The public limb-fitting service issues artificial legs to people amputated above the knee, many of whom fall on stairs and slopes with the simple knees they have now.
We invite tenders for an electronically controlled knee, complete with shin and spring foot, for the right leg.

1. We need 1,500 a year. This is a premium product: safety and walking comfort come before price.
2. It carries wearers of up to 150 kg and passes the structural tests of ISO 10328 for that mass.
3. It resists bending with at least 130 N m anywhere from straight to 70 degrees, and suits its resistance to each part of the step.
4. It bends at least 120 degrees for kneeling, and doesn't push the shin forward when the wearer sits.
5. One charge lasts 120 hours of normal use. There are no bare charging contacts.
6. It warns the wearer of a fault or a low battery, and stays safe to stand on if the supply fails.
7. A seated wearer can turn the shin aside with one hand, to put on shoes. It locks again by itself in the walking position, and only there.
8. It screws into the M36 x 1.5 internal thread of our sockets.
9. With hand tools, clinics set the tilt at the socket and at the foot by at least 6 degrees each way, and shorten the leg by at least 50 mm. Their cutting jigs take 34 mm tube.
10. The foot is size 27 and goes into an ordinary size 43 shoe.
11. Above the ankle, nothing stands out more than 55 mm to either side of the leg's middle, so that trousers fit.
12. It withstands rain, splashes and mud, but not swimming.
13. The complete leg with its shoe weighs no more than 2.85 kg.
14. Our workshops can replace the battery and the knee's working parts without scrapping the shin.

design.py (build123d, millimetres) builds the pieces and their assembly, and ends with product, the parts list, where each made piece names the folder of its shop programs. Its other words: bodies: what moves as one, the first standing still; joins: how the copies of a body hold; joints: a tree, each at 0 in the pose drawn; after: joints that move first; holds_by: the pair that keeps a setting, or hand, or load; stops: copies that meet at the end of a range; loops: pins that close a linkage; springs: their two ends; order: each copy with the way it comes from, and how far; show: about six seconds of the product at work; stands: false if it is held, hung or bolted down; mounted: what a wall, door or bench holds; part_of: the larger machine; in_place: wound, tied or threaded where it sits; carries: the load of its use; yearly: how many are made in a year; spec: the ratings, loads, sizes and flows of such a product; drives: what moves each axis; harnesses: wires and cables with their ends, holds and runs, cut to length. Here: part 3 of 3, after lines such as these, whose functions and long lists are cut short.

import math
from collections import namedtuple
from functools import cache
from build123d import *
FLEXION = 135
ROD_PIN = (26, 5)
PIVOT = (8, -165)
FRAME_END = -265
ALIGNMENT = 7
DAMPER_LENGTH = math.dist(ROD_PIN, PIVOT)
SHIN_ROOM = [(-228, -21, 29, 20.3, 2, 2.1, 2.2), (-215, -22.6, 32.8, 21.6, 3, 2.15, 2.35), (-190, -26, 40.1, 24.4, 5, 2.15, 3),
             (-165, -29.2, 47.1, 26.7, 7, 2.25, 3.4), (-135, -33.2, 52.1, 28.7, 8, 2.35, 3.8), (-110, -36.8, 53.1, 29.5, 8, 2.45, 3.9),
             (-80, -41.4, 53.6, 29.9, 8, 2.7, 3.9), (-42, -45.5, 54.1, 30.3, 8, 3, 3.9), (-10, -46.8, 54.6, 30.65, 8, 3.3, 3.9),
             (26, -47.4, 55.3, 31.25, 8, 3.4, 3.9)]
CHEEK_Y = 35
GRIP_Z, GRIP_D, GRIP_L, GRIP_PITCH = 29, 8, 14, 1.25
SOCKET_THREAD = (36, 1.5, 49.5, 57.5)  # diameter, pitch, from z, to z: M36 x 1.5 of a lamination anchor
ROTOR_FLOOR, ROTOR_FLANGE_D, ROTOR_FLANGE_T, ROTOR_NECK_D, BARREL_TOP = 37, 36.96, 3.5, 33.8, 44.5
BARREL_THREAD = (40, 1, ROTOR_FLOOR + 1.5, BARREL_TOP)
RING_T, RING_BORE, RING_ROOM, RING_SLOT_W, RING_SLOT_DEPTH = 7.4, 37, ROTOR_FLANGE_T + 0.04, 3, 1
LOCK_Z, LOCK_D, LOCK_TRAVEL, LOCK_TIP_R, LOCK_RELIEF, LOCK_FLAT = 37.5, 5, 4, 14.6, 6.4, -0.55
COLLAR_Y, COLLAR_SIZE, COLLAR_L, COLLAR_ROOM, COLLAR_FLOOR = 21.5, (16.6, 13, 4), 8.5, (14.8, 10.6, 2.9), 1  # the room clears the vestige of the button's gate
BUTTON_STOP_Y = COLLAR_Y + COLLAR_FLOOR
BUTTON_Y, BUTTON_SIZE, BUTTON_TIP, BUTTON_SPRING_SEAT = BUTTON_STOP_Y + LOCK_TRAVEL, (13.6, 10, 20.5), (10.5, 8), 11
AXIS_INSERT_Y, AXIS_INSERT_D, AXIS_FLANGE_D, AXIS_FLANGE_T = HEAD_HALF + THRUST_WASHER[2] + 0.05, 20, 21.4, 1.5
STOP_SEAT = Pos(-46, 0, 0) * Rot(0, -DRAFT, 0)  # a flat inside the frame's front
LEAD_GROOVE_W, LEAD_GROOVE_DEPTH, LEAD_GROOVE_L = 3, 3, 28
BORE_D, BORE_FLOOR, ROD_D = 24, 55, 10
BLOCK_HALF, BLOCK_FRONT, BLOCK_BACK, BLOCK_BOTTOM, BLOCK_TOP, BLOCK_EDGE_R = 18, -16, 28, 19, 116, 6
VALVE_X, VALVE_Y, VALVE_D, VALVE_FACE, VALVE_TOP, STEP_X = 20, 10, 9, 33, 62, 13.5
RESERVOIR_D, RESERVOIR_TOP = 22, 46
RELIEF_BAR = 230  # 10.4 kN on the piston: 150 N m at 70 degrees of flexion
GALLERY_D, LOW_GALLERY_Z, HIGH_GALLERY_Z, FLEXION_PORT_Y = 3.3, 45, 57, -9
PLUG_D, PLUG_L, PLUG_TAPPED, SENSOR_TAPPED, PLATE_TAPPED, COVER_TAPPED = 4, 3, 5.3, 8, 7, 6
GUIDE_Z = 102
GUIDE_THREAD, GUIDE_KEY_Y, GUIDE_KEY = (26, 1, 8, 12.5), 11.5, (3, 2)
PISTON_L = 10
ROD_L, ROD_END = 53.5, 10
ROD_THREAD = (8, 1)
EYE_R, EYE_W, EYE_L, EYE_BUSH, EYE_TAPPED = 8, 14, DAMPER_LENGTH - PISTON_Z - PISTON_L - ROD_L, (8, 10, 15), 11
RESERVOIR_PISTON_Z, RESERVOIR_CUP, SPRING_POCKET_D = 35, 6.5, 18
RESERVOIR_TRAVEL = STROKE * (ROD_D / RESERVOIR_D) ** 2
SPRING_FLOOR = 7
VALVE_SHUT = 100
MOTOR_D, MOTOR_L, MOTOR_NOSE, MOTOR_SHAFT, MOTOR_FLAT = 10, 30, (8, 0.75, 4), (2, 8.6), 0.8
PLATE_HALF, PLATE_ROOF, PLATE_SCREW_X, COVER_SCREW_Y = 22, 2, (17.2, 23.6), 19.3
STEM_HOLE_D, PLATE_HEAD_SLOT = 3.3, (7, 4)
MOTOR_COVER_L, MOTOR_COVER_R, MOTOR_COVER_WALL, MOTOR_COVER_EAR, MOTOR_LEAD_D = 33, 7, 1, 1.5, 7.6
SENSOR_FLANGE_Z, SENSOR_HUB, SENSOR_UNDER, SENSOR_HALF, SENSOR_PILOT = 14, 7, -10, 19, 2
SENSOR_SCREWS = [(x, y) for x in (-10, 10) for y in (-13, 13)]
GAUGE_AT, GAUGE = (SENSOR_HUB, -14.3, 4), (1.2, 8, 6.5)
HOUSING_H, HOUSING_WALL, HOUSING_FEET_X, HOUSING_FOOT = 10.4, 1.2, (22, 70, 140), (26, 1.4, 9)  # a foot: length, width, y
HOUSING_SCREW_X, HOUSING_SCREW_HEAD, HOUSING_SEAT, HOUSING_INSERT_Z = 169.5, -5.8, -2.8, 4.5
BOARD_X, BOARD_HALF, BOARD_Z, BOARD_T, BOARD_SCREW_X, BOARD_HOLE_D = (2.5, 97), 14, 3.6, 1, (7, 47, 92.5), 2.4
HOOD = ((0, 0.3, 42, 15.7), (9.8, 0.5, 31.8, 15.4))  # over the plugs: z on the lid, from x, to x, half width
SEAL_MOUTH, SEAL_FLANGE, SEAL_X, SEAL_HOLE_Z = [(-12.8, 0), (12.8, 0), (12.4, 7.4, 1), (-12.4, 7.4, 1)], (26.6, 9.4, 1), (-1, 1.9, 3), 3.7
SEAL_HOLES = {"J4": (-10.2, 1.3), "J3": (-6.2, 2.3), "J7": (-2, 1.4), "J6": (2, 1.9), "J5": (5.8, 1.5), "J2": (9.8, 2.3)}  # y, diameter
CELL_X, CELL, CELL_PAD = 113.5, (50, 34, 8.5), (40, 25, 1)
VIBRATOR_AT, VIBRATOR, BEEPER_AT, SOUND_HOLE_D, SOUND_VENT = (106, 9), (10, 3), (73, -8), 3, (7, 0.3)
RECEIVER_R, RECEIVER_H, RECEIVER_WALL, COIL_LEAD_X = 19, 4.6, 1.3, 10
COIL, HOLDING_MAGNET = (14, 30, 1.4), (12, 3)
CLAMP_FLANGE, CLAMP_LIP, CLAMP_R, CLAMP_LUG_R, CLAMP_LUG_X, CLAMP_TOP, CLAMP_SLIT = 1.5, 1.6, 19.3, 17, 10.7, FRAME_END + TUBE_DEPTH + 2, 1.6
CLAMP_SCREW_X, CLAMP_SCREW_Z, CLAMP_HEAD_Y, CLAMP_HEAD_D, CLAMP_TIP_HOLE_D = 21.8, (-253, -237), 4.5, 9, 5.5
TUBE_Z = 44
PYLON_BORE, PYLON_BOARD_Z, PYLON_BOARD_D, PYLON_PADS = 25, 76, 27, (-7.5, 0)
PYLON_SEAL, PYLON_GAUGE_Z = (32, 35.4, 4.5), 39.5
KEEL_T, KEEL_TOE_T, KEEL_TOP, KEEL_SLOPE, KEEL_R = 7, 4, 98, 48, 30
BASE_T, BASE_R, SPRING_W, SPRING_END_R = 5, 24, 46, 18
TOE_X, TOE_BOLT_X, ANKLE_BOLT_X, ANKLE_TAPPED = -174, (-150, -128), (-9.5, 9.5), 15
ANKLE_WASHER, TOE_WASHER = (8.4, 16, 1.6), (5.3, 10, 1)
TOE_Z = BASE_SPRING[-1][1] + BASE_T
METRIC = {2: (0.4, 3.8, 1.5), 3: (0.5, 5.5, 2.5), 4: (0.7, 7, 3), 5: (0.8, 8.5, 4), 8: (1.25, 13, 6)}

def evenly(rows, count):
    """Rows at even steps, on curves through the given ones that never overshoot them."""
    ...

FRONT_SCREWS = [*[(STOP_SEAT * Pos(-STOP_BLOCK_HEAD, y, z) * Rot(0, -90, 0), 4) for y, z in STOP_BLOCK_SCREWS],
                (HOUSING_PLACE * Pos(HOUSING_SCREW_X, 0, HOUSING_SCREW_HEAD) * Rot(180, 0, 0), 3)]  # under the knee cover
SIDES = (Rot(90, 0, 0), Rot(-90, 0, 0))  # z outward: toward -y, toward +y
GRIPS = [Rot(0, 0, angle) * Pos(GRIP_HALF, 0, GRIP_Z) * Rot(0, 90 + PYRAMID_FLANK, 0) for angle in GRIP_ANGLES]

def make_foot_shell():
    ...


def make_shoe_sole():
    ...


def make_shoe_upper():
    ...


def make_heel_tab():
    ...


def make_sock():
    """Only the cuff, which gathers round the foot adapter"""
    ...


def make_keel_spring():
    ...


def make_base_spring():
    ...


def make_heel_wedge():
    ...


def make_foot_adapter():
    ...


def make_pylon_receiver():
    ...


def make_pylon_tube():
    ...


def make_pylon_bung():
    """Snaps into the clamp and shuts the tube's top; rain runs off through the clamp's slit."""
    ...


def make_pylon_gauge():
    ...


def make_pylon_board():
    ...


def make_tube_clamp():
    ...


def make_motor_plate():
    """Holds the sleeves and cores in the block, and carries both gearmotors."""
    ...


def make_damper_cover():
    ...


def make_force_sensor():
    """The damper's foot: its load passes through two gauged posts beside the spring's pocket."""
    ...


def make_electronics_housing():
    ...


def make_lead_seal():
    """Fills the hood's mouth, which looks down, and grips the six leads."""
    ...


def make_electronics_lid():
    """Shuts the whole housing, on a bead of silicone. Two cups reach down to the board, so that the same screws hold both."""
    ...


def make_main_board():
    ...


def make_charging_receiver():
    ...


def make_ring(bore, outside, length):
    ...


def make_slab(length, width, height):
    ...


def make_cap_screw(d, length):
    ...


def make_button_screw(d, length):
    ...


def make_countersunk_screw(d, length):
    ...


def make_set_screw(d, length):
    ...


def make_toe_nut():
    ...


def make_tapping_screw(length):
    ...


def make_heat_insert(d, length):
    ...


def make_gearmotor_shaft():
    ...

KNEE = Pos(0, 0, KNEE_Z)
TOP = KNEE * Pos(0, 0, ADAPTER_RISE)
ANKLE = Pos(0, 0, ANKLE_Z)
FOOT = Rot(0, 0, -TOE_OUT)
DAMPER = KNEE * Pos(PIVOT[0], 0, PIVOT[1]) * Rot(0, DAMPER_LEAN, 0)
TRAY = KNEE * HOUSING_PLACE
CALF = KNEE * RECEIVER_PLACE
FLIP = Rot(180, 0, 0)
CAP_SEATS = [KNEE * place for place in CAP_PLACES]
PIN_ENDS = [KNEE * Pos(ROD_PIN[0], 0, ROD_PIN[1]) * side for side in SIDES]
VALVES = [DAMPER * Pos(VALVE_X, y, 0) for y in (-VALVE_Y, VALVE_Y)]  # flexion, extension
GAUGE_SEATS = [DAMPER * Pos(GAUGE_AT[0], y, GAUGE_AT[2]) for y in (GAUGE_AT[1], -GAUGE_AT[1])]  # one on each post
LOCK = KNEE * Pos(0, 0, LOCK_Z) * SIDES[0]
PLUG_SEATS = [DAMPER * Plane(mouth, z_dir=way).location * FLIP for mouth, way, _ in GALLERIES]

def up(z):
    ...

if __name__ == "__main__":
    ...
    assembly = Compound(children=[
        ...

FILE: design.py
        *[valve * up(BLOCK_BOTTOM) * make_gearmotor_shaft() for valve in VALVES],  # Gearmotor shaft
        DAMPER * up(BLOCK_BOTTOM) * make_motor_plate(),  # Motor plate-1
        *[DAMPER * Pos(x, 0, BLOCK_BOTTOM + PLATE_HEAD_SLOT[1]) * FLIP * make_cap_screw(3, 16) for x in PLATE_SCREW_X],  # Plate screw
        DAMPER * Pos(VALVE_X, 0, BLOCK_BOTTOM) * FLIP * make_damper_cover(),  # Damper cover-1
        *[DAMPER * Pos(VALVE_X, y, BLOCK_BOTTOM - MOTOR_COVER_EAR) * FLIP * make_cap_screw(2, 6) for y in (-COVER_SCREW_Y, COVER_SCREW_Y)],  # Cover screw
        DAMPER * make_force_sensor(),  # Force sensor-1
        *[DAMPER * Pos(x, y, SENSOR_FLANGE_Z) * FLIP * make_cap_screw(3, 12) for x, y in SENSOR_SCREWS],  # Sensor screw
        *[seat * Pos(GAUGE[0] / 2, 0, 0) * make_slab(*GAUGE) for seat in GAUGE_SEATS],  # Force gauge
        TRAY * make_electronics_housing(),  # Electronics housing-1
        TRAY * Pos(HOUSING_SCREW_X, 0, HOUSING_INSERT_Z) * make_heat_insert(3, 4),  # Housing insert-1
        KNEE * FRONT_SCREWS[-1][0] * make_countersunk_screw(3, 10),  # Housing screw-1
        TRAY * up(BOARD_Z) * make_main_board(),  # Main board-1
        TRAY * Pos(CELL_X + CELL[0] / 2, 0, HOUSING_WALL) * make_slab(*CELL),  # Cell-1
        TRAY * Pos(CELL_X + CELL[0] / 2, 0, HOUSING_WALL + CELL[2]) * make_slab(*CELL_PAD),  # Cell pad-1
        TRAY * Pos(*VIBRATOR_AT, HOUSING_WALL) * make_ring(0, *VIBRATOR),  # Vibrator-1
        TRAY * up(HOUSING_H) * make_electronics_lid(),  # Electronics lid-1
        TRAY * up(HOUSING_H) * make_lead_seal(),  # Lead seal-1
        TRAY * Pos(*BEEPER_AT, HOUSING_H + HOUSING_WALL) * make_ring(0, *SOUND_VENT),  # Sound vent-1
        *[TRAY * Pos(x, 0, BOARD_Z + BOARD_T + HOUSING_WALL * (x > HOOD[0][2])) * make_tapping_screw(6.5) for x in BOARD_SCREW_X],  # Board screw
        CALF * make_charging_receiver(),  # Charging receiver-1
        CALF * up(RECEIVER_H - RECEIVER_WALL - COIL[2]) * make_ring(*COIL),  # Charging coil-1
        CALF * up(RECEIVER_H - RECEIVER_WALL - HOLDING_MAGNET[1]) * make_ring(0, *HOLDING_MAGNET),  # Holding magnet-1
        KNEE * up(FRAME_END) * make_tube_clamp(),  # Tube clamp-1
        *[KNEE * Pos(CLAMP_SCREW_X, -CLAMP_HEAD_Y, z) * SIDES[0] * make_cap_screw(5, 16) for z in CLAMP_SCREW_Z],  # Clamp screw
        KNEE * up(CLAMP_TOP) * make_pylon_bung(),  # Pylon bung-1
        ANKLE * up(TUBE_Z) * make_pylon_tube(),  # Pylon tube-1
        ANKLE * make_pylon_receiver(),  # Pylon receiver-1
        ANKLE * up(TUBE_Z - PYLON_SEAL[2]) * make_ring(*PYLON_SEAL),  # Pylon seal-1
        ANKLE * up(PYLON_GAUGE_Z) * make_pylon_gauge(),  # Pylon gauge-1
        ANKLE * up(PYLON_BOARD_Z) * make_pylon_board(),  # Pylon board-1
        *[ANKLE * grip * up(GRIP_L) * make_set_screw(GRIP_D, GRIP_L) for grip in GRIPS],  # Foot set screw
        ANKLE * make_foot_adapter(),  # Foot adapter-1
        FOOT * make_keel_spring(),  # Keel spring-1
        FOOT * make_base_spring(),  # Base spring-1
        FOOT * make_heel_wedge(),  # Heel wedge-1
        *[FOOT * Pos(x, 0, KEEL_TOP - KEEL_T) * FLIP * make_ring(*ANKLE_WASHER) for x in ANKLE_BOLT_X],  # Ankle washer
        *[FOOT * Pos(x, 0, KEEL_TOP - KEEL_T - ANKLE_WASHER[2]) * FLIP * make_button_screw(8, 20) for x in ANKLE_BOLT_X],  # Ankle bolt
        *[FOOT * Pos(x, 0, TOE_Z - BASE_T) * FLIP * make_countersunk_screw(5, 16) for x in TOE_BOLT_X],  # Toe bolt
        *[FOOT * Pos(x, 0, TOE_Z + KEEL_TOE_T) * make_ring(*TOE_WASHER) for x in TOE_BOLT_X],  # Toe washer
        *[FOOT * Pos(x, 0, TOE_Z + KEEL_TOE_T + TOE_WASHER[2]) * make_toe_nut() for x in TOE_BOLT_X],  # Toe nut
        FOOT * make_sock(),  # Sock-1
        FOOT * make_foot_shell(),  # Foot shell-1
        FOOT * make_shoe_sole(),  # Shoe sole-1
        FOOT * make_shoe_upper(),  # Shoe upper-1
        FOOT * make_heel_tab(),  # Heel tab-1
    ])


def spot(place, x=0, y=0, z=0):
    return list((place * Pos(x, y, z)).position)


def way(place, x=0, y=0, z=1):
    return [b - a for a, b in zip(spot(place), spot(place, x, y, z))]


def copies(name, *numbers):
    return [f"{name}-{n}" for n in numbers]


def put(name, origin, travel):
    return {"put": name if isinstance(name, list) else [name], "from": origin, "travel": travel}


def pose(seconds, joints):
    """A step of the show. The alignment stays as it is set, and the reservoir takes the oil that the rod displaces."""
    moves = {**joints, **{f"{name} pyramid.{tilt}": 0 for name in ("socket", "knee") for tilt in TILTS}}
    if "knee" in joints:
        stroke = DAMPER_LENGTH - (Vector(*ROD_PIN).rotate(Axis.Z, -joints["knee"]) - Vector(*PIVOT)).length
        moves["reservoir"] = round(stroke * (ROD_D / RESERVOIR_D) ** 2, 2)
    return {"move": moves, "seconds": seconds}


def made(material, finish, *threads):
    return {"material": material, "finish": finish, **({"threads": list(threads)} if threads else {})}


def unit(name, material, finish, grams, *threads):
    return {"bought": name, "grams": grams, **made(material, finish, *threads)}


def thread(male, diameter, pitch, start, end):
    return {"male": male, "d": diameter, "pitch": pitch, "from": [0, 0, start], "to": [0, 0, end]}


def alignment(name, place, on, moves, pyramid):
    """A pyramid's tilt, which is set with its four screws backed off."""
    screws = [{"name": f"{name} screw {k}", "type": "screw", "on": on, "moves": f"{name} screw {k}", "at": spot(place * grip), "axis": way(place * grip),
               "pitch": GRIP_PITCH, "range": [0, BACKED_OFF]} for k, grip in enumerate(GRIPS, 1)]
    return [*screws, {"name": f"{name} pyramid", "type": "ball", "on": on, "moves": moves, "at": spot(place), "axis": ABOVE,
                      "range": {tilt: [-ALIGNMENT, ALIGNMENT] for tilt in TILTS},
                      "after": {screw["name"]: BACKED_OFF for screw in screws}, "holds_by": [f"{name.capitalize()} set screw-1", pyramid]}]


ABOVE, BELOW, FRONT, REAR, INNER, OUTER = [0, 0, 1], [0, 0, -1], [-1, 0, 0], [1, 0, 0], [0, -1, 0], [0, 1, 0]
ROD_END_WAY, FOOT_END_WAY = way(DAMPER), way(DAMPER, z=-1)
BACKED_OFF, TILTS = 3.5 * 360, ("tilt", "lean", "turn")
ALLOY, STAINLESS, HARD = "aluminium 7075-T6", "stainless steel 303", "stainless steel 420"
TITANIUM, GREY = "titanium Ti-6Al-4V", "#8f8c88 anodised"  # pyramid flanks are hard-coated
GEARMOTOR = "DC gear motor 10 mm, 3 V 0.4 W, planetary 64:1, with sine-cosine output encoder"
CHECK_VALVE = "insert check valve 5.5 mm, opens at 0.2 bar, 280 bar"
SHOE = "trainer, size 43, right"
BLACK = "#1c1c1e plastic"
SIDE_PLATES = ("Inner side plate-1", "Outer side plate-1")
FLOOR_VALVES = [*copies("Suction valve", 1, 2, 3), "Relief valve-1"]

MADE = {
    "Socket adapter": made(TITANIUM, GREY, thread(True, *SOCKET_THREAD)),
    "Adapter rotor": made(HARD, "stainless steel"),
    "Adapter barrel": made(TITANIUM, "#232327 anodised", thread(False, *BARREL_THREAD)),  # hard-coated where rotor and lock pin rub
    "Rotor ring": made("phosphor bronze", "nickel", thread(True, *BARREL_THREAD[:2], 0, RING_T)),
    "Lock pin": made(HARD, "stainless steel"),
    "Button collar": made(ALLOY, "#232327 anodised"),
    "Button spring": made("stainless steel 304", "stainless steel"),
    "Button": made("PA6-GF30", BLACK),
    "Knee pyramid": made(TITANIUM, GREY),
    "Knee head": made(ALLOY, "aluminium"),
    "Knee axle": made("bearing steel 100Cr6", "steel"),
    "Magnet cup": made("brass C360", "brass"),
    "Flexion stop": made("TPU", BLACK),  # 70 Shore D
    "Stop sleeve": made(STAINLESS, "stainless steel"),
    "Rod pin": made(HARD, "stainless steel"),
    "Frame": made("PPS-GF40", "#625e5b gloss paint"),
    "Knee cover": made("TPU", BLACK),
    "Inner side plate": made(ALLOY, "#232327 anodised"),
    "Outer side plate": made(ALLOY, "#232327 anodised"),
    "Axis insert": made(STAINLESS, "stainless steel"),
    "Axis cap": made("PC-ABS", "#242426 plastic"),
    "Angle board": made("FR4", "green plastic"),
    "Stop block": made(ALLOY, "#232327 anodised"),
    "Pivot insert": made(STAINLESS, "stainless steel"),
    "Pivot pin": made(HARD, "stainless steel"),
    "Pivot cap": made("PC-ABS", "#5a5650 plastic"),
    "Cylinder block": made(ALLOY, "aluminium", thread(False, *GUIDE_THREAD[:2], BLOCK_TOP, GUIDE_Z + GUIDE_THREAD[2] - 1.5)),
    "Rod guide": made(ALLOY, "aluminium", thread(True, *GUIDE_THREAD)),
    "Extension buffer": made("TPU", BLACK),  # 55 Shore D
    "Piston": made(ALLOY, "aluminium", thread(False, *ROD_THREAD, PISTON_L, 0)),
    "Piston rod": made("alloy steel 42CrMo4", "chrome", thread(True, *ROD_THREAD, -1.5, -ROD_END), thread(True, *ROD_THREAD, ROD_L + 1.5, ROD_L + ROD_END)),
    "Rod eye": made(ALLOY, "aluminium", thread(False, *ROD_THREAD, -EYE_L, EYE_TAPPED - EYE_L)),
    "Reservoir piston": made(ALLOY, "aluminium"),
    "Reservoir spring": made("spring steel", "steel"),
    "Valve sleeve": made(HARD, "stainless steel"),
    "Valve core": made(HARD, "stainless steel"),
    "Coupler": made(STAINLESS, "stainless steel"),
    "Motor plate": made(ALLOY, "aluminium"),
    "Damper cover": made("PA6-GF30", BLACK),
    "Force sensor": made(ALLOY, "aluminium"),
    "Electronics housing": made("PC-ABS V0", BLACK),
    "Main board": made("FR4", "green plastic"),
    "Electronics lid": made("PC-ABS V0", BLACK),
    "Lead seal": made("rubber EPDM", "black rubber"),
    "Charging receiver": made("PC-ABS", BLACK),
    "Tube clamp": made(ALLOY, "#56534f anodised"),
    "Pylon bung": made("rubber EPDM", "black rubber"),
    "Pylon tube": made(ALLOY, "aluminium"),
    "Pylon receiver": made(TITANIUM, GREY),
    "Pylon board": made("FR4", "green plastic"),
    "Foot adapter": made(TITANIUM, GREY),
    "Heel wedge": made("rubber NR", "black rubber"),  # 85 Shore A
    "Foot shell": made("TPU", "#d2ab8e plastic"),
}

BOUGHT = {
    "Socket set screw": {"bought": "ISO4026 M8x14", "finish": "zinc steel"},
    "Knee set screw": {"bought": "ISO4026 M8x14", "finish": "zinc steel"},
    "Foot set screw": {"bought": "ISO4026 M8x14", "finish": "zinc steel"},
    "Axle screw": {"bought": "ISO4026 M5x12"},
    "Pivot screw": {"bought": "ISO4026 M4x5"},
    "Coupler screw": {"bought": "ISO4026 M2x2"},
    "Stop screw": {"bought": "ISO4762 M3x12", "finish": "zinc steel"},
    "Sensor screw": {"bought": "ISO4762 M3x12"},
    "Plate screw": {"bought": "ISO4762 M3x16"},
    "Cover screw": {"bought": "ISO4762 M2x6"},
    "Clamp screw": {"bought": "ISO4762 M5x16"},
    "Rod pin screw": {"bought": "ISO10642 M5x10", "finish": "zinc steel"},
    "Toe bolt": {"bought": "ISO10642 M5x16"},
    "Toe washer": {"bought": "ISO7089 M5"},
    "Toe nut": {"bought": "ISO4032 M5"},
    "Ankle washer": {"bought": "ISO7089 M8"},
    "Buffer washer": {"bought": "ISO7089 M10", "finish": "steel"},  # unplated, as it lies in the oil
    "Ankle bolt": {"bought": "ISO7380 M8x20"},
    "Board screw": {"bought": "TAPPING 2.2x6.5"},
    "Block screw": {"bought": "ISO10642 M4x10"},
    "Housing screw": {"bought": "ISO10642 M3x10"},
    "Housing insert": {"bought": "INSERT M3x4"},
    "Guide O-ring": {"bought": "ORING 21.5x1.5", "material": "rubber NBR"},
    "Reservoir O-ring": {"bought": "ORING 19.5x1.5", "material": "rubber NBR"},
    "Sleeve O-ring": {"bought": "ORING 7.5x1", "material": "rubber NBR"},
    "Stem O-ring": {"bought": "ORING 3.2x1", "material": "rubber NBR"},
    "Angle magnet": {"bought": "MAGNET 6x2.5"},  # magnetised across its diameter
    "Holding magnet": {"bought": "MAGNET 12x3"},
    "Needle bearing": unit("full-complement drawn-cup needle bearing HN1210, 12 x 16 x 10", "steel", "steel", 5.3),
    "Thrust washer": unit("PTFE thrust washer 12 x 20 x 1", "PTFE", "white plastic", 0.4),
    "Pivot bush": unit("PTFE-lined bronze bush 10 x 12 x 8", "bronze", "bronze", 2),
    "Eye bush": unit("PTFE-lined bronze bush 8 x 10 x 15", "bronze", "bronze", 3),
    "Rod bush": unit("PTFE-lined bronze bush 10 x 12 x 6", "bronze", "bronze", 1.5),
    "Back-up ring": {**unit("PTFE back-up ring 21.6 x 24 x 1, scarf-cut", "PTFE", "white plastic", 0.2), "flexible": True},
    "Rod seal": unit("hydraulic rod lip seal 10 x 16 x 4, NBR, 250 bar", "rubber NBR", "black rubber", 0.5),
    "Wiper": unit("rod wiper lip seal 10 x 16 x 3, NBR on a steel ring", "rubber NBR", "black rubber", 0.4),
    "Piston seal": unit("piston seal 24 x 20.4 x 3, PTFE glide ring on an NBR ring, 400 bar", "rubber NBR", "brown plastic", 0.6),
    "Suction valve": unit(CHECK_VALVE, "stainless steel", "stainless steel", 1),
    "Check valve": unit(CHECK_VALVE, "stainless steel", "stainless steel", 1),
    "Relief valve": unit(f"insert relief valve 5.5 mm, set to {RELIEF_BAR} bar", "stainless steel", "stainless steel", 1),
    "Gallery plug": unit("sealing screw M4 x 3 with an O-ring under its head", "stainless steel", "stainless steel", 0.8, thread(True, PLUG_D, METRIC[PLUG_D][0], 0, -PLUG_L)),
    "Riser plug": unit("pull-type expander plug 6 x 6.5 for a plain bore, 350 bar", "stainless steel", "stainless steel", 1.3),
    "Gearmotor": unit(GEARMOTOR, "steel", "steel", 13, thread(True, *MOTOR_NOSE[:2], 0, MOTOR_NOSE[2])),
    "Gearmotor shaft": unit(GEARMOTOR, "steel", "steel", 0.3),
    "Force gauge": unit("strain gauge full bridge 2 kohm with thermistor and solder pads, potted, with leads", "epoxy", "#b5742a plastic", 0.5),
    "Pylon gauge": unit("strain gauge strip, two full bridges 1 kohm, potted, with leads", "epoxy", "#b5742a plastic", 0.6),
    "Cell": unit("lithium-ion cell 853450, 3.7 V 1600 mAh, with protection circuit and thermistor", "aluminium", "#2f5fa8 plastic", 32),

    "Cell pad": unit("double-sided adhesive foam pad 40 x 25 x 1", "foam", "black foam", 0.2),
    "Sound vent": unit("self-adhesive acoustic vent 7 mm, water-repellent polyester mesh", "fabric", "#141416 fabric", 0.02),
    "Vibrator": unit("coin vibration motor 10 x 3, 3 V 0.2 W", "steel", "steel", 1),
    "Charging coil": unit("inductive charging receiver coil 30 mm on ferrite, with rectifier, 5 V 1.5 W", "copper", "copper", 4),
    "Pylon seal": unit("square-section sealing ring 32 x 1.7 x 4.5, EPDM", "rubber EPDM", "black rubber", 0.8),
    "Keel spring": unit("prosthetic foot keel, carbon-epoxy laminate, size 27, for 150 kg", "carbon fibre", "#1b1b1d plastic", 88),
    "Base spring": unit("prosthetic foot sole blade, carbon-epoxy laminate, size 27, for 150 kg", "carbon fibre", "#1b1b1d plastic", 80),
    "Sock": unit("prosthetic foot sock, black", "fabric", "#141416 fabric", 12),
    "Shoe sole": {**unit(SHOE, "foam", "#e4e2ee plastic", 170), "prop": True},
    "Shoe upper": {**unit(SHOE, "fabric", "#161719 fabric", 125), "prop": True},
    "Heel tab": {**unit(SHOE, "fabric webbing", "#d8461c fabric", 0.8), "prop": True},
}

# Supply: the protected cell gives 3.7 V through a 1.5 A fuse to the two valve bridges (0.3 A each, 0.6 A for the moment of starting),
# the beeper and the vibrator (0.07 A). A regulator makes 3.3 V, 0.05 A, for processor, gyroscope and radio. Encoders, gauges,
# angle board and pylon board (0.02 A) are switched on for a third of each 10 ms cycle, which brings the day's mean to 0.012 A.
# The coil gives 5 V, 0.25 A, to the charger, which the cell's thermistor stops outside 0 to 45 C. There is no stop button: on a fault,
# a low cell or a lost supply the processor sets both valves safe. That takes 0.13 J, and a supercapacitor keeps 0.8 J for it.
# Main board: J1 cell, J2 flexion motor and encoder, J3 extension motor and encoder, J4 angle board, J5 force gauges and thermistor,
# J6 pylon, J7 coil, J8 vibrator.
BUS = ("+3V3_SW red", "GND black", "SDA white", "SCL yellow")
SAME_BUS = "not needed: both sockets are on one bus, with the same pins"
THREADED = {"fitted_in_place": True}
FINE, SUPPLE = "AWG32 PTFE", "AWG30 silicone"
TAPES, TAPE_STANDOFF, LEAD_GLUE_R = ((-13, -125), (-18, -85), (-27, -46)), 1.1, 22  # tapes: x, z


def socket(ref, board="Main board-1", **more):
    return {"board": board, "ref": ref, **more}


def lead(on, place, at, out, row, by="lead"):
    return {"on": on, "by": by, "at": spot(place, *at), "out": way(place, *out), "row": way(place, *row)}


def harness(name, after, ends, via, size, cores, amps, holds=None):
    """One run between two ends, pin for pin; a core is its net and its colour."""
    return {"name": name, "after": after, "ends": dict(zip("ab", ends)), "holds": holds or {}, "runs": [{"via": ["a", *via, "b"], "cover": "twisted"}],
            "wires": [[net, f"a.{k}", f"b.{k}", f"{size} {colour}", amps] for k, (net, colour) in enumerate(map(str.split, cores), 1)]}


def inline(mate, out):
    """The pylon's plug pair hangs out of the clamp until the tube is pushed in over it."""
    return {"by": "PicoBlade 4", "mates": f"{mate}.b", "body": "shin", "at": spot(KNEE, z=FRAME_END - 15), "out": out, "row": OUTER}


def sealed(ref):
    """The lead seal takes the pull off a plug, whose housing goes on after the lead is threaded."""
    return {"s": {"by": "Lead seal-1", "at": spot(TRAY, (SEAL_X[0] + SEAL_X[2]) / 2, SEAL_HOLES[ref][0], HOUSING_H + SEAL_HOLE_Z), "along": way(TRAY, -1, 0, 0)}}


def taped(x, z):
    """A strip of tape on the inside of the frame's outer wall."""
    _, front, _, half, widest, fullness, _ = min(evenly(SHIN_ROOM, 100), key=lambda row: abs(row[0] - z))
    y = half * (1 - ((widest - x) / (widest - front)) ** fullness) ** (1 / fullness)
    return {"by": "tape", "on": "Frame-1", "after": "@works", "at": spot(KNEE, x, y - TAPE_STANDOFF, z), "along": BELOW}


HARNESSES = [
    harness("Cell lead", "Cell-1", (socket("J1"), lead("Cell-1", TRAY, (CELL_X, -3, 6), (-1, 0, 0), (0, 1, 0))), [17],
            "AWG28 PTFE", ("CELL red", "CELL_T white", "GND black"), 0.8),
    harness("Vibrator lead", "Vibrator-1", (socket("J8", out=way(TRAY)), lead("Vibrator-1", TRAY * Pos(*VIBRATOR_AT), (0, -VIBRATOR[0] / 2, 3), (0, -1, 0), (1, 0, 0))),
            [24, spot(TRAY, 97, 4, 8.5), spot(TRAY, 102, -1, 5)], FINE, ("VBAT red", "SHAKE blue"), 0.07),
    *[harness(f"{name} motor lead", "Lead seal-1",
              (socket(ref, keyed="wire colour", **THREADED), lead(f"Gearmotor-{k}", valve, (0, 0, BLOCK_BOTTOM - MOTOR_L), (0, 0, -1), (0, 1, 0))),
              [27, "s", 65, spot(valve, -14, 0, -43), spot(valve, -2, 0, -32)], SUPPLE,
              (f"{name[0]}_A {colour}", f"{name[0]}_B brown", "GND black", "+3V3_SW red", f"{name[0]}_SIN green", f"{name[0]}_COS blue"), 0.3, sealed(ref))
      for k, (name, ref, colour, valve) in enumerate(zip(("Flexion", "Extension"), ("J2", "J3"), ("orange", "violet"), VALVES), 1)],
    harness("Force gauge lead", "Lead seal-1", (socket("J5", **THREADED), lead("Force gauge-1", DAMPER * Pos(*GAUGE_AT), (GAUGE[0], 0, 1), (0.3, 0, -0.95), (0, 1, 0))),
            [37, "s", 65, spot(DAMPER, 0, -5, -39), spot(DAMPER, 8, -8, -22)], FINE, ("+3V3_SW red", "GND black", "FORCE_P green", "FORCE_N white", "OIL_T yellow"), 0.01, sealed("J5")),
    # sets both bridges in parallel, so that the board reads the mean of the two posts; the second thermistor stays unused
    harness("Force gauge link", "Force gauge-2",
            (lead("Force gauge-1", GAUGE_SEATS[0], (GAUGE[0], 2.8, 1), (0.3, 0, -0.95), (0, 1, 0), "solder"),
             lead("Force gauge-2", GAUGE_SEATS[1], (GAUGE[0], 0, 1), (0.3, 0, -0.95), (0, -1, 0))),
            [34, spot(DAMPER, 9.5, 1.4, -2)], FINE, ("+3V3_SW red", "GND black", "FORCE_P green", "FORCE_N white"), 0.01),
    harness("Coil lead", "Lead seal-1",
            (socket("J7", **THREADED), lead("Charging coil-1", CALF, (COIL_LEAD_X, 0, RECEIVER_H - RECEIVER_WALL - COIL[2]), (0, 0, -1), (0, 1, 0), "solder")),
            [27, "s", 80, spot(DAMPER, 4, 3, -42), spot(DAMPER, 19, 0, -38), spot(CALF, COIL_LEAD_X, 0, -10)], SUPPLE, ("COIL red", "GND black"), 0.25, sealed("J7")),
    harness("Angle lead", "Lead seal-1", (socket("J4", keyed=SAME_BUS, **THREADED), socket("J1", "Angle board-1", out=INNER)),
            [36, "s", 100, spot(TRAY, -8, -15, 15), spot(TRAY, 2, -19.5, 13), spot(TRAY, 30, -20, 10), "t1", 42, "t2", 42, "t3", 33, "g", 16], FINE, BUS, 0.02,
            {**sealed("J4"), **{f"t{k}": taped(*at) for k, at in enumerate(TAPES, 1)},
             "g": {"by": "glue", "on": "Outer side plate-1", "after": "@works", "at": spot(CAP_SEATS[1], LEAD_GLUE_R, 0, AXIS_INSERT_Y + LEAD_GROOVE_DEPTH - TAPE_STANDOFF - CHEEK_Y),
                   "along": way(CAP_SEATS[1], 1, 0, 0)}}),
    harness("Pylon pigtail", "Lead seal-1", (socket("J6", keyed=SAME_BUS), {**inline("Pylon cable", ABOVE), **THREADED}), [17, "s", 20, "g", 70], SUPPLE, BUS, 0.02,
            {**sealed("J6"), "g": {"by": "Pylon bung-1", "after": "Pylon bung-1", "at": spot(KNEE, z=CLAMP_TOP - 0.5), "along": BELOW}}),
    harness("Pylon cable", "Pylon board-1", (socket("J1", "Pylon board-1"), inline("Pylon pigtail", BELOW)),
            [24, "g", 190, *[spot(ANKLE * Rot(0, 0, 90 * k), 10, 0, PYLON_BOARD_Z + 7 + 5.5 * k) for k in range(12)]], SUPPLE, BUS, 0.02,
            {"g": {"by": "glue", "on": "Pylon board-1", "at": spot(ANKLE, 0, -9, PYLON_BOARD_Z + BOARD_T + 1.2), "along": REAR}}),  # the slack lies in the tube
    harness("Pylon gauge lead", "Pylon board-1",
            (socket("J2", "Pylon board-1", out=BELOW), lead("Pylon gauge-1", ANKLE, (0, PYLON_BORE / 2 - GAUGE[0], PYLON_GAUGE_Z + 3), (0, -1, 0), (1, 0, 0))),
            [52, spot(ANKLE, -2, -2, PYLON_GAUGE_Z + 6)], FINE, ("+3V3_SW red", "GND black", "TOE_P green", "TOE_N white", "HEEL_P blue", "HEEL_N yellow"), 0.01),
]

product = {
    "name": "Microprocessor knee with rotation adapter, sensor pylon and foot",
    "yearly": 1500,
    "pieces": {**{name: {"folder": name.lower().replace(" ", "_"), **piece} for name, piece in MADE.items()}, **BOUGHT},
    "bodies": {
        "thigh": ["Socket adapter-1"],
        "rotor": ["Adapter rotor-1"],
        "barrel": ["Adapter barrel-1", "Rotor ring-1", "Button collar-1", "Button spring-1"],
        "button": ["Button-1", "Lock pin-1"],
        "head": ["Knee head-1", "Knee pyramid-1", "Knee axle-1", "Axle screw-1", "Magnet cup-1", "Angle magnet-1", "Rod pin-1",
                 *[f"{name}-{k}" for name in ("Flexion stop", "Stop sleeve", "Stop screw", "Rod pin screw") for k in (1, 2)]],
        "shin": ["Frame-1", *SIDE_PLATES, "Lead seal-1", "Sound vent-1", "Pylon bung-1",
                 "Knee cover-1", "Angle board-1", "Stop block-1", "Electronics housing-1", "Main board-1", "Cell-1", "Cell pad-1", "Vibrator-1",
                 "Electronics lid-1", "Charging receiver-1", "Charging coil-1", "Holding magnet-1", "Tube clamp-1", "Pylon tube-1", "Pylon receiver-1",
                 "Pylon seal-1", "Pylon gauge-1", "Pylon board-1", "Housing insert-1", "Housing screw-1", *copies("Board screw", 1, 2, 3), *copies("Block screw", 1, 2, 3),
                 *[f"{name}-{k}" for name in ("Axis insert", "Needle bearing", "Thrust washer", "Axis cap", "Pivot insert", "Pivot bush", "Pivot cap",
                                              "Clamp screw") for k in (1, 2)]],
        "cylinder": ["Cylinder block-1", *FLOOR_VALVES, "Check valve-1", "Riser plug-1", "Pivot pin-1", "Pivot screw-1", "Rod guide-1", "Guide O-ring-1", "Rod seal-1", "Rod bush-1",
                     "Back-up ring-1", "Wiper-1", "Buffer washer-1", "Extension buffer-1", "Reservoir spring-1", "Motor plate-1", "Damper cover-1", "Force sensor-1", *copies("Force gauge", 1, 2),
                     *[f"{name}-{k}" for name in ("Gallery plug", "Sleeve O-ring", "Sensor screw") for k in (1, 2, 3, 4)],
                     *[f"{name}-{k}" for name in ("Valve sleeve", "Gearmotor", "Plate screw", "Cover screw") for k in (1, 2)]],
        "rod": ["Piston rod-1", "Piston-1", "Piston seal-1", "Rod eye-1", "Eye bush-1"],
        "reservoir": ["Reservoir piston-1", "Reservoir O-ring-1"],
        **{f"{valve} core": [f"{name}-{k}" for name in ("Valve core", "Stem O-ring", "Coupler", "Coupler screw", "Gearmotor shaft")]
           for k, valve in enumerate(("flexion", "extension"), 1)},
        **{f"{name} screw {k}": [f"{name.capitalize()} set screw-{k}"] for name in ("socket", "knee", "foot") for k in (1, 2, 3, 4)},
        "foot": ["Foot adapter-1", "Keel spring-1", "Base spring-1", "Heel wedge-1", "Sock-1", "Foot shell-1", "Shoe sole-1", "Shoe upper-1", "Heel tab-1",
                 *[f"{name}-{k}" for name in ("Ankle washer", "Ankle bolt", "Toe bolt", "Toe washer", "Toe nut") for k in (1, 2)]],
    },
    # every thread in metal, but for the gallery plugs and the twelve alignment screws, also takes threadlocker, which isn't listed
    "joins": [
        *[[f"{a}-1", f"{b}-1", "glue"] for a, b in (
            ("Button collar", "Adapter barrel"), ("Button", "Lock pin"), ("Knee pyramid", "Knee head"), ("Magnet cup", "Knee axle"), ("Angle magnet", "Magnet cup"),
            ("Tube clamp", "Frame"), ("Charging coil", "Charging receiver"), ("Holding magnet", "Charging receiver"),
            ("Buffer washer", "Rod guide"), ("Extension buffer", "Buffer washer"),
            ("Force gauge", "Force sensor"), ("Pylon receiver", "Pylon tube"), ("Pylon gauge", "Pylon receiver"),
            ("Heel wedge", "Base spring"), ("Heel wedge", "Keel spring"))],
        *[[f"{name}-{k}", "Frame-1", "glue"] for name in ("Axis insert", "Pivot insert") for k in (1, 2)],
        *[[plate, "Frame-1", "glue"] for plate in SIDE_PLATES],
        ["Force gauge-2", "Force sensor-1", "glue"],
        *[[f"{name}-{k}", plate, "press"] for name in ("Axis insert", "Pivot insert") for k, plate in enumerate(SIDE_PLATES, 1)],
        # adhesive tape or silicone, which peel off for service
        *[[f"{a}-1", f"{b}-1", "glue"] for a, b in (
            ("Cell", "Electronics housing"), ("Cell pad", "Cell"), ("Cell pad", "Electronics lid"), ("Vibrator", "Electronics housing"),
            ("Charging receiver", "Frame"), ("Pylon board", "Pylon receiver"), ("Electronics lid", "Electronics housing"),
            ("Lead seal", "Electronics housing"), ("Sound vent", "Electronics lid"))],
        ["Angle board-1", "Axis insert-2", "glue"],
        *[[f"{cap}-{k}", seat, "glue"] for k in (1, 2) for cap, seat in (("Axis cap", "Frame-1"), ("Pivot cap", f"Pivot insert-{k}"))],
        *[[f"{a}-{k}", f"{b}-{k}", "press"] for a, b in (("Needle bearing", "Axis insert"), ("Pivot bush", "Pivot insert")) for k in (1, 2)],
        *[[name, "Rod guide-1", "press"] for name in ("Rod bush-1", "Rod seal-1", "Wiper-1")],
        ["Eye bush-1", "Rod eye-1", "press"],
        # these slip in, and are then expanded into the bore's wall by their own pin
        *[[name, "Cylinder block-1", "press"] for name in (*FLOOR_VALVES, "Check valve-1", "Riser plug-1")],
        ["Sock-1", "Foot adapter-1", "press"],  # an elastic cuff
        ["Tube clamp-1", "Pylon tube-1", "clamp"],
        ["Knee cover-1", "Frame-1", "snap"],
        ["Pylon bung-1", "Tube clamp-1", "snap"],
        ["Foot shell-1", "Base spring-1", "snap"],
    ],
    "joints": [
        *alignment("socket", TOP, "thigh", "rotor", "Adapter rotor-1"),
        {"name": "rotation", "type": "hinge", "on": "rotor", "moves": "barrel", "at": spot(KNEE, z=ROTOR_FLOOR + RING_ROOM), "axis": ABOVE,
         "after": {"button": LOCK_TRAVEL}, "holds_by": ["Lock pin-1", "Adapter rotor-1"]},
        {"name": "button", "type": "slide", "on": "barrel", "moves": "button", "at": spot(LOCK, z=COLLAR_Y), "axis": OUTER, "range": [0, LOCK_TRAVEL]},
        *alignment("knee", KNEE, "barrel", "head", "Knee pyramid-1"),
        # the wearer swings the knee, and the oil brakes or locks it; the oil isn't drawn
        {"name": "knee", "type": "hinge", "on": "head", "moves": "shin", "at": spot(KNEE), "axis": INNER, "range": [0, FLEXION], "holds_by": "load"},
        {"name": "lower pivot", "type": "hinge", "on": "shin", "moves": "cylinder", "at": spot(DAMPER), "axis": INNER},
        {"name": "piston", "type": "slide", "on": "cylinder", "moves": "rod", "at": spot(DAMPER, z=GUIDE_Z), "axis": FOOT_END_WAY},
        {"name": "reservoir", "type": "slide", "on": "cylinder", "moves": "reservoir", "at": spot(DAMPER, z=RESERVOIR_PISTON_Z), "axis": FOOT_END_WAY,
         "range": [0, RESERVOIR_TRAVEL], "holds_by": "load"},
        *[{"name": f"{name} valve", "type": "hinge", "on": "cylinder", "moves": f"{name} core", "at": spot(valve, z=LOW_GALLERY_Z), "axis": ROD_END_WAY, "range": [0, VALVE_SHUT]}
          for name, valve in zip(("flexion", "extension"), VALVES)],
        *alignment("foot", ANKLE, "shin", "foot", "Foot adapter-1"),
    ],
    "loops": [{"between": ["rod", "head"], "at": spot(PIN_ENDS[0]), "axis": OUTER}],
    "stops": [{"joint": "knee", "at": 0, "between": ["Piston-1", "Extension buffer-1"]},
              {"joint": "knee", "at": FLEXION, "between": ["Flexion stop-1", "Stop block-1"]},
              {"joint": "button", "at": 0, "between": ["Lock pin-1", "Adapter rotor-1"]},
              {"joint": "button", "at": LOCK_TRAVEL, "between": ["Button-1", "Button collar-1"]}],
    "springs": [{"copy": "Button spring-1", "from": ["barrel", spot(LOCK, z=BUTTON_STOP_Y)], "to": ["button", spot(LOCK, z=BUTTON_Y + BUTTON_SPRING_SEAT)]},
                {"copy": "Reservoir spring-1", "from": ["cylinder", spot(DAMPER, z=SPRING_FLOOR)], "to": ["reservoir", spot(DAMPER, z=RESERVOIR_PISTON_Z + RESERVOIR_CUP)]}],
    # 0.7 mN m x 64 x 0.7 at each valve, whose encoder is absolute: the angle at which it shuts is taught on the flow bench. The knee itself has no drive
    "drives": [{"joint": f"{name} valve", "by": [f"Gearmotor-{k}", f"Gearmotor shaft-{k}"], "rated": 0.03, "peak": 0.06, "speed": 1200}
               for k, name in enumerate(("flexion", "extension"), 1)],
    "harnesses": HARNESSES,
    "order": [
        {"put": ["Frame-1"]},
        put("Tube clamp-1", BELOW, 60),
        *[{"group": f"side {k}", "steps": [{"put": [plate]}, put([f"Axis insert-{k}", f"Pivot insert-{k}"], inward, 20), put([f"Needle bearing-{k}", f"Pivot bush-{k}"], outward, 20)]}
          for k, plate, inward, outward in zip((1, 2), SIDE_PLATES, (OUTER, INNER), (INNER, OUTER))],
        # the sides cure on two mandrels, which set them in line and set the side play
        *[{"put": [f"@side {k}"], "path": [[0, y, 0], [0, 0, 220]]} for k, y in ((1, 20), (2, -20))],
        {"group": "electronics", "steps": [
            {"put": ["Electronics housing-1"]},
            *[put(name, way(TRAY), 25) for name in ("Housing insert-1", "Main board-1", "Board screw-1", "Cell-1", "Vibrator-1", "Cell pad-1", "Lead seal-1",
                                                    "Electronics lid-1", copies("Board screw", 2, 3), "Sound vent-1")]]},
        {"group": "guide", "steps": [
            {"put": ["Rod guide-1"]},
            # the washer is centred on a mandrel while its retaining compound cures
            *[put(name, FOOT_END_WAY, 25) for name in ("Rod bush-1", "Rod seal-1", "Buffer washer-1", "Back-up ring-1", "Guide O-ring-1", "Extension buffer-1")],
            put("Wiper-1", ROD_END_WAY, 10)]},
        {"group": "rod", "steps": [
            {"put": ["Piston-1"]}, put("Piston seal-1", FOOT_END_WAY, 15), put("Piston rod-1", ROD_END_WAY, 15), put("@guide", ROD_END_WAY, 70),
            put("Rod eye-1", ROD_END_WAY, 15), put("Eye bush-1", INNER, 30)]},
        *[{"group": f"core {k}", "steps": [{"put": [f"Valve core-{k}"]}, put(f"Stem O-ring-{k}", FOOT_END_WAY, 15)]} for k in (1, 2)],
        *[{"group": f"valve {k}", "steps": [{"put": [f"Valve sleeve-{k}"]}, put(f"Sleeve O-ring-{2 * k - 1}", ROD_END_WAY, 25),
                                            put(f"Sleeve O-ring-{2 * k}", ROD_END_WAY, 15), put(f"@core {k}", FOOT_END_WAY, 35)]} for k in (1, 2)],
        *[{"group": f"motor {k}", "steps": [{"put": [f"Gearmotor-{k}", f"Gearmotor shaft-{k}"]}, put(f"Coupler-{k}", ROD_END_WAY, 10),
                                            put(f"Coupler screw-{k}", INNER, 10)]} for k in (1, 2)],
        {"group": "reservoir", "steps": [{"put": ["Reservoir piston-1"]}, put("Reservoir O-ring-1", ROD_END_WAY, 10)]},
        {"group": "damper", "steps": [
            {"put": ["Cylinder block-1"]},
            put(FLOOR_VALVES, ROD_END_WAY, 75), put("Check valve-1", ROD_END_WAY, 75), put("Riser plug-1", ROD_END_WAY, 25),
            *[put(f"Gallery plug-{k}", way(seat), 15) for k, seat in enumerate(PLUG_SEATS[:3], 1)],
            put("@valve 1", FOOT_END_WAY, 50), put("@valve 2", FOOT_END_WAY, 50),
            put("Motor plate-1", FOOT_END_WAY, 25), put(copies("Plate screw", 1, 2), FOOT_END_WAY, 30),
            put("@rod", ROD_END_WAY, 40), put("@reservoir", FOOT_END_WAY, 35),
            put("Gallery plug-4", way(PLUG_SEATS[3]), 15),  # filled here under vacuum, the reservoir piston against a gauge
            put("Reservoir spring-1", FOOT_END_WAY, 35), put("Force sensor-1", FOOT_END_WAY, 20), put(copies("Sensor screw", 1, 2, 3, 4), FOOT_END_WAY, 40),
            put(copies("Force gauge", 1, 2), way(DAMPER, 1, 0, 0), 25),
            put("@motor 1", FOOT_END_WAY, 45), put("@motor 2", FOOT_END_WAY, 45),
            put("Damper cover-1", FOOT_END_WAY, 40), put(copies("Cover screw", 1, 2), FOOT_END_WAY, 45)]},
        {"group": "works", "steps": [{"put": ["@damper"]}, put("@electronics", FRONT, 40)]},  # plugged together on the bench
        put("@works", ABOVE, 240),
        put("Housing screw-1", way(TRAY, z=-1), 20),
        {"put": ["Stop block-1"], "path": [[22, 0, 0], [0, 0, 45]]}, put(copies("Block screw", 1, 2, 3), way(STOP_SEAT, -1, 0, 0), 20),
        put("Pivot pin-1", INNER, 65), put("Pivot screw-1", FOOT_END_WAY, 110), put("Pylon bung-1", BELOW, 60),
        put("Pivot cap-1", INNER, 15), put("Pivot cap-2", OUTER, 15),
        {"group": "receiver", "steps": [{"put": ["Charging receiver-1"]}, put(["Charging coil-1", "Holding magnet-1"], way(CALF, z=-1), 10)]},
        put("@receiver", way(CALF), 30),
        {"group": "head", "steps": [{"put": ["Knee head-1"]}, put("Knee pyramid-1", ABOVE, 30),  # cured on a dummy axle
                                    *[put(copies(name, 1, 2), BELOW, 25) for name in ("Flexion stop", "Stop sleeve", "Stop screw")]]},
        put("@head", ABOVE, 45),
        put(copies("Thrust washer", 1, 2), ABOVE, 50),
        {"group": "axle", "steps": [{"put": ["Knee axle-1"]}, put("Magnet cup-1", OUTER, 15), put("Angle magnet-1", OUTER, 10)]},
        put("@axle", OUTER, 75),
        put("Axle screw-1", FRONT, 50),
        put("Rod pin-1", INNER, 65), put("Rod pin screw-1", INNER, 30), put("Rod pin screw-2", OUTER, 30),
        put("Knee cover-1", ABOVE, 130),
        put("Angle board-1", OUTER, 15), put("Axis cap-1", INNER, 15), put("Axis cap-2", OUTER, 15),
        {"group": "pylon", "steps": [{"put": ["Pylon receiver-1"]}, *[put(f"Pylon {name}-1", ABOVE, 45) for name in ("gauge", "board", "seal", "tube")]]},
        put("@pylon", BELOW, 60),
        put(copies("Clamp screw", 1, 2), INNER, 50),
        {"group": "foot", "steps": [
            {"put": ["Keel spring-1"]}, put("Foot adapter-1", ABOVE, 10), *[put(copies(name, 1, 2), BELOW, 30) for name in ("Ankle washer", "Ankle bolt")],
            put("Heel wedge-1", BELOW, 20), put("Base spring-1", BELOW, 20), put(copies("Toe bolt", 1, 2), BELOW, 20),
            *[put(copies(name, 1, 2), ABOVE, 15) for name in ("Toe washer", "Toe nut")], put("Sock-1", ABOVE, 50),
            # shell and shoe are stretched on, toe first, with a shoehorn
            {"put": ["Foot shell-1"], "in_place": "opened"},
            {"put": ["Shoe sole-1", "Shoe upper-1", "Heel tab-1"], "in_place": "opened"}]},
        put("@foot", BELOW, 30),
        *[put(f"Foot set screw-{k}", way(grip), 30) for k, grip in enumerate(GRIPS, 1)],
        {"group": "adapter", "steps": [
            {"put": ["Adapter barrel-1"]}, put("Lock pin-1", INNER, 15), put("Adapter rotor-1", ABOVE, 15), put("Rotor ring-1", ABOVE, 28),
            *[put(name, INNER, 30) for name in ("Button collar-1", "Button spring-1", "Button-1")]]},
        put("@adapter", ABOVE, 25),
        *[put(f"Knee set screw-{k}", way(grip), 18) for k, grip in enumerate(GRIPS, 1)],
        put("Socket adapter-1", ABOVE, 25),
        *[put(f"Socket set screw-{k}", way(grip), 18) for k, grip in enumerate(GRIPS, 1)],
    ],
    "show": [
        pose(0.3, {"flexion valve": 70, "extension valve": 45, "knee": 4}),  # heel strike
        pose(0.4, {"knee": 17}),  # the knee yields under load
        pose(0.4, {"knee": 0, "flexion valve": 0}),  # mid stance
        pose(0.6, {"knee": 65, "extension valve": 0}),  # swing
        pose(0.6, {"knee": 4, "flexion valve": 70, "extension valve": 70}),  # the shin comes forward, damped
        pose(1.1, {"knee": FLEXION, "flexion valve": 45, "extension valve": 0}),  # kneeling
        pose(0.5, {"knee": 90, "button": LOCK_TRAVEL}),  # sitting, button pressed
        pose(0.7, {"rotation": 90}),  # legs crossed
        pose(0.7, {"rotation": 0}),
        pose(0.9, {"knee": 0, "button": 0, "flexion valve": 0, "extension valve": 0}),  # standing
    ],
    "stands": False,
    "mounted": ["Socket adapter-1"],
    "part_of": "above-knee prosthesis, on the wearer's socket",
    "carries": [{"on": ["Base spring-1"], "newtons": 1470, "way": ABOVE}],  # a wearer of 150 kg
    "spec": {"grams": 2930, "volts": 3.7, "run_hours": 120, "mates": [["Socket adapter-1", "M36x1.5"]],
             "loads": [{"in": "Cylinder block-1", "bar": RELIEF_BAR}]},
}
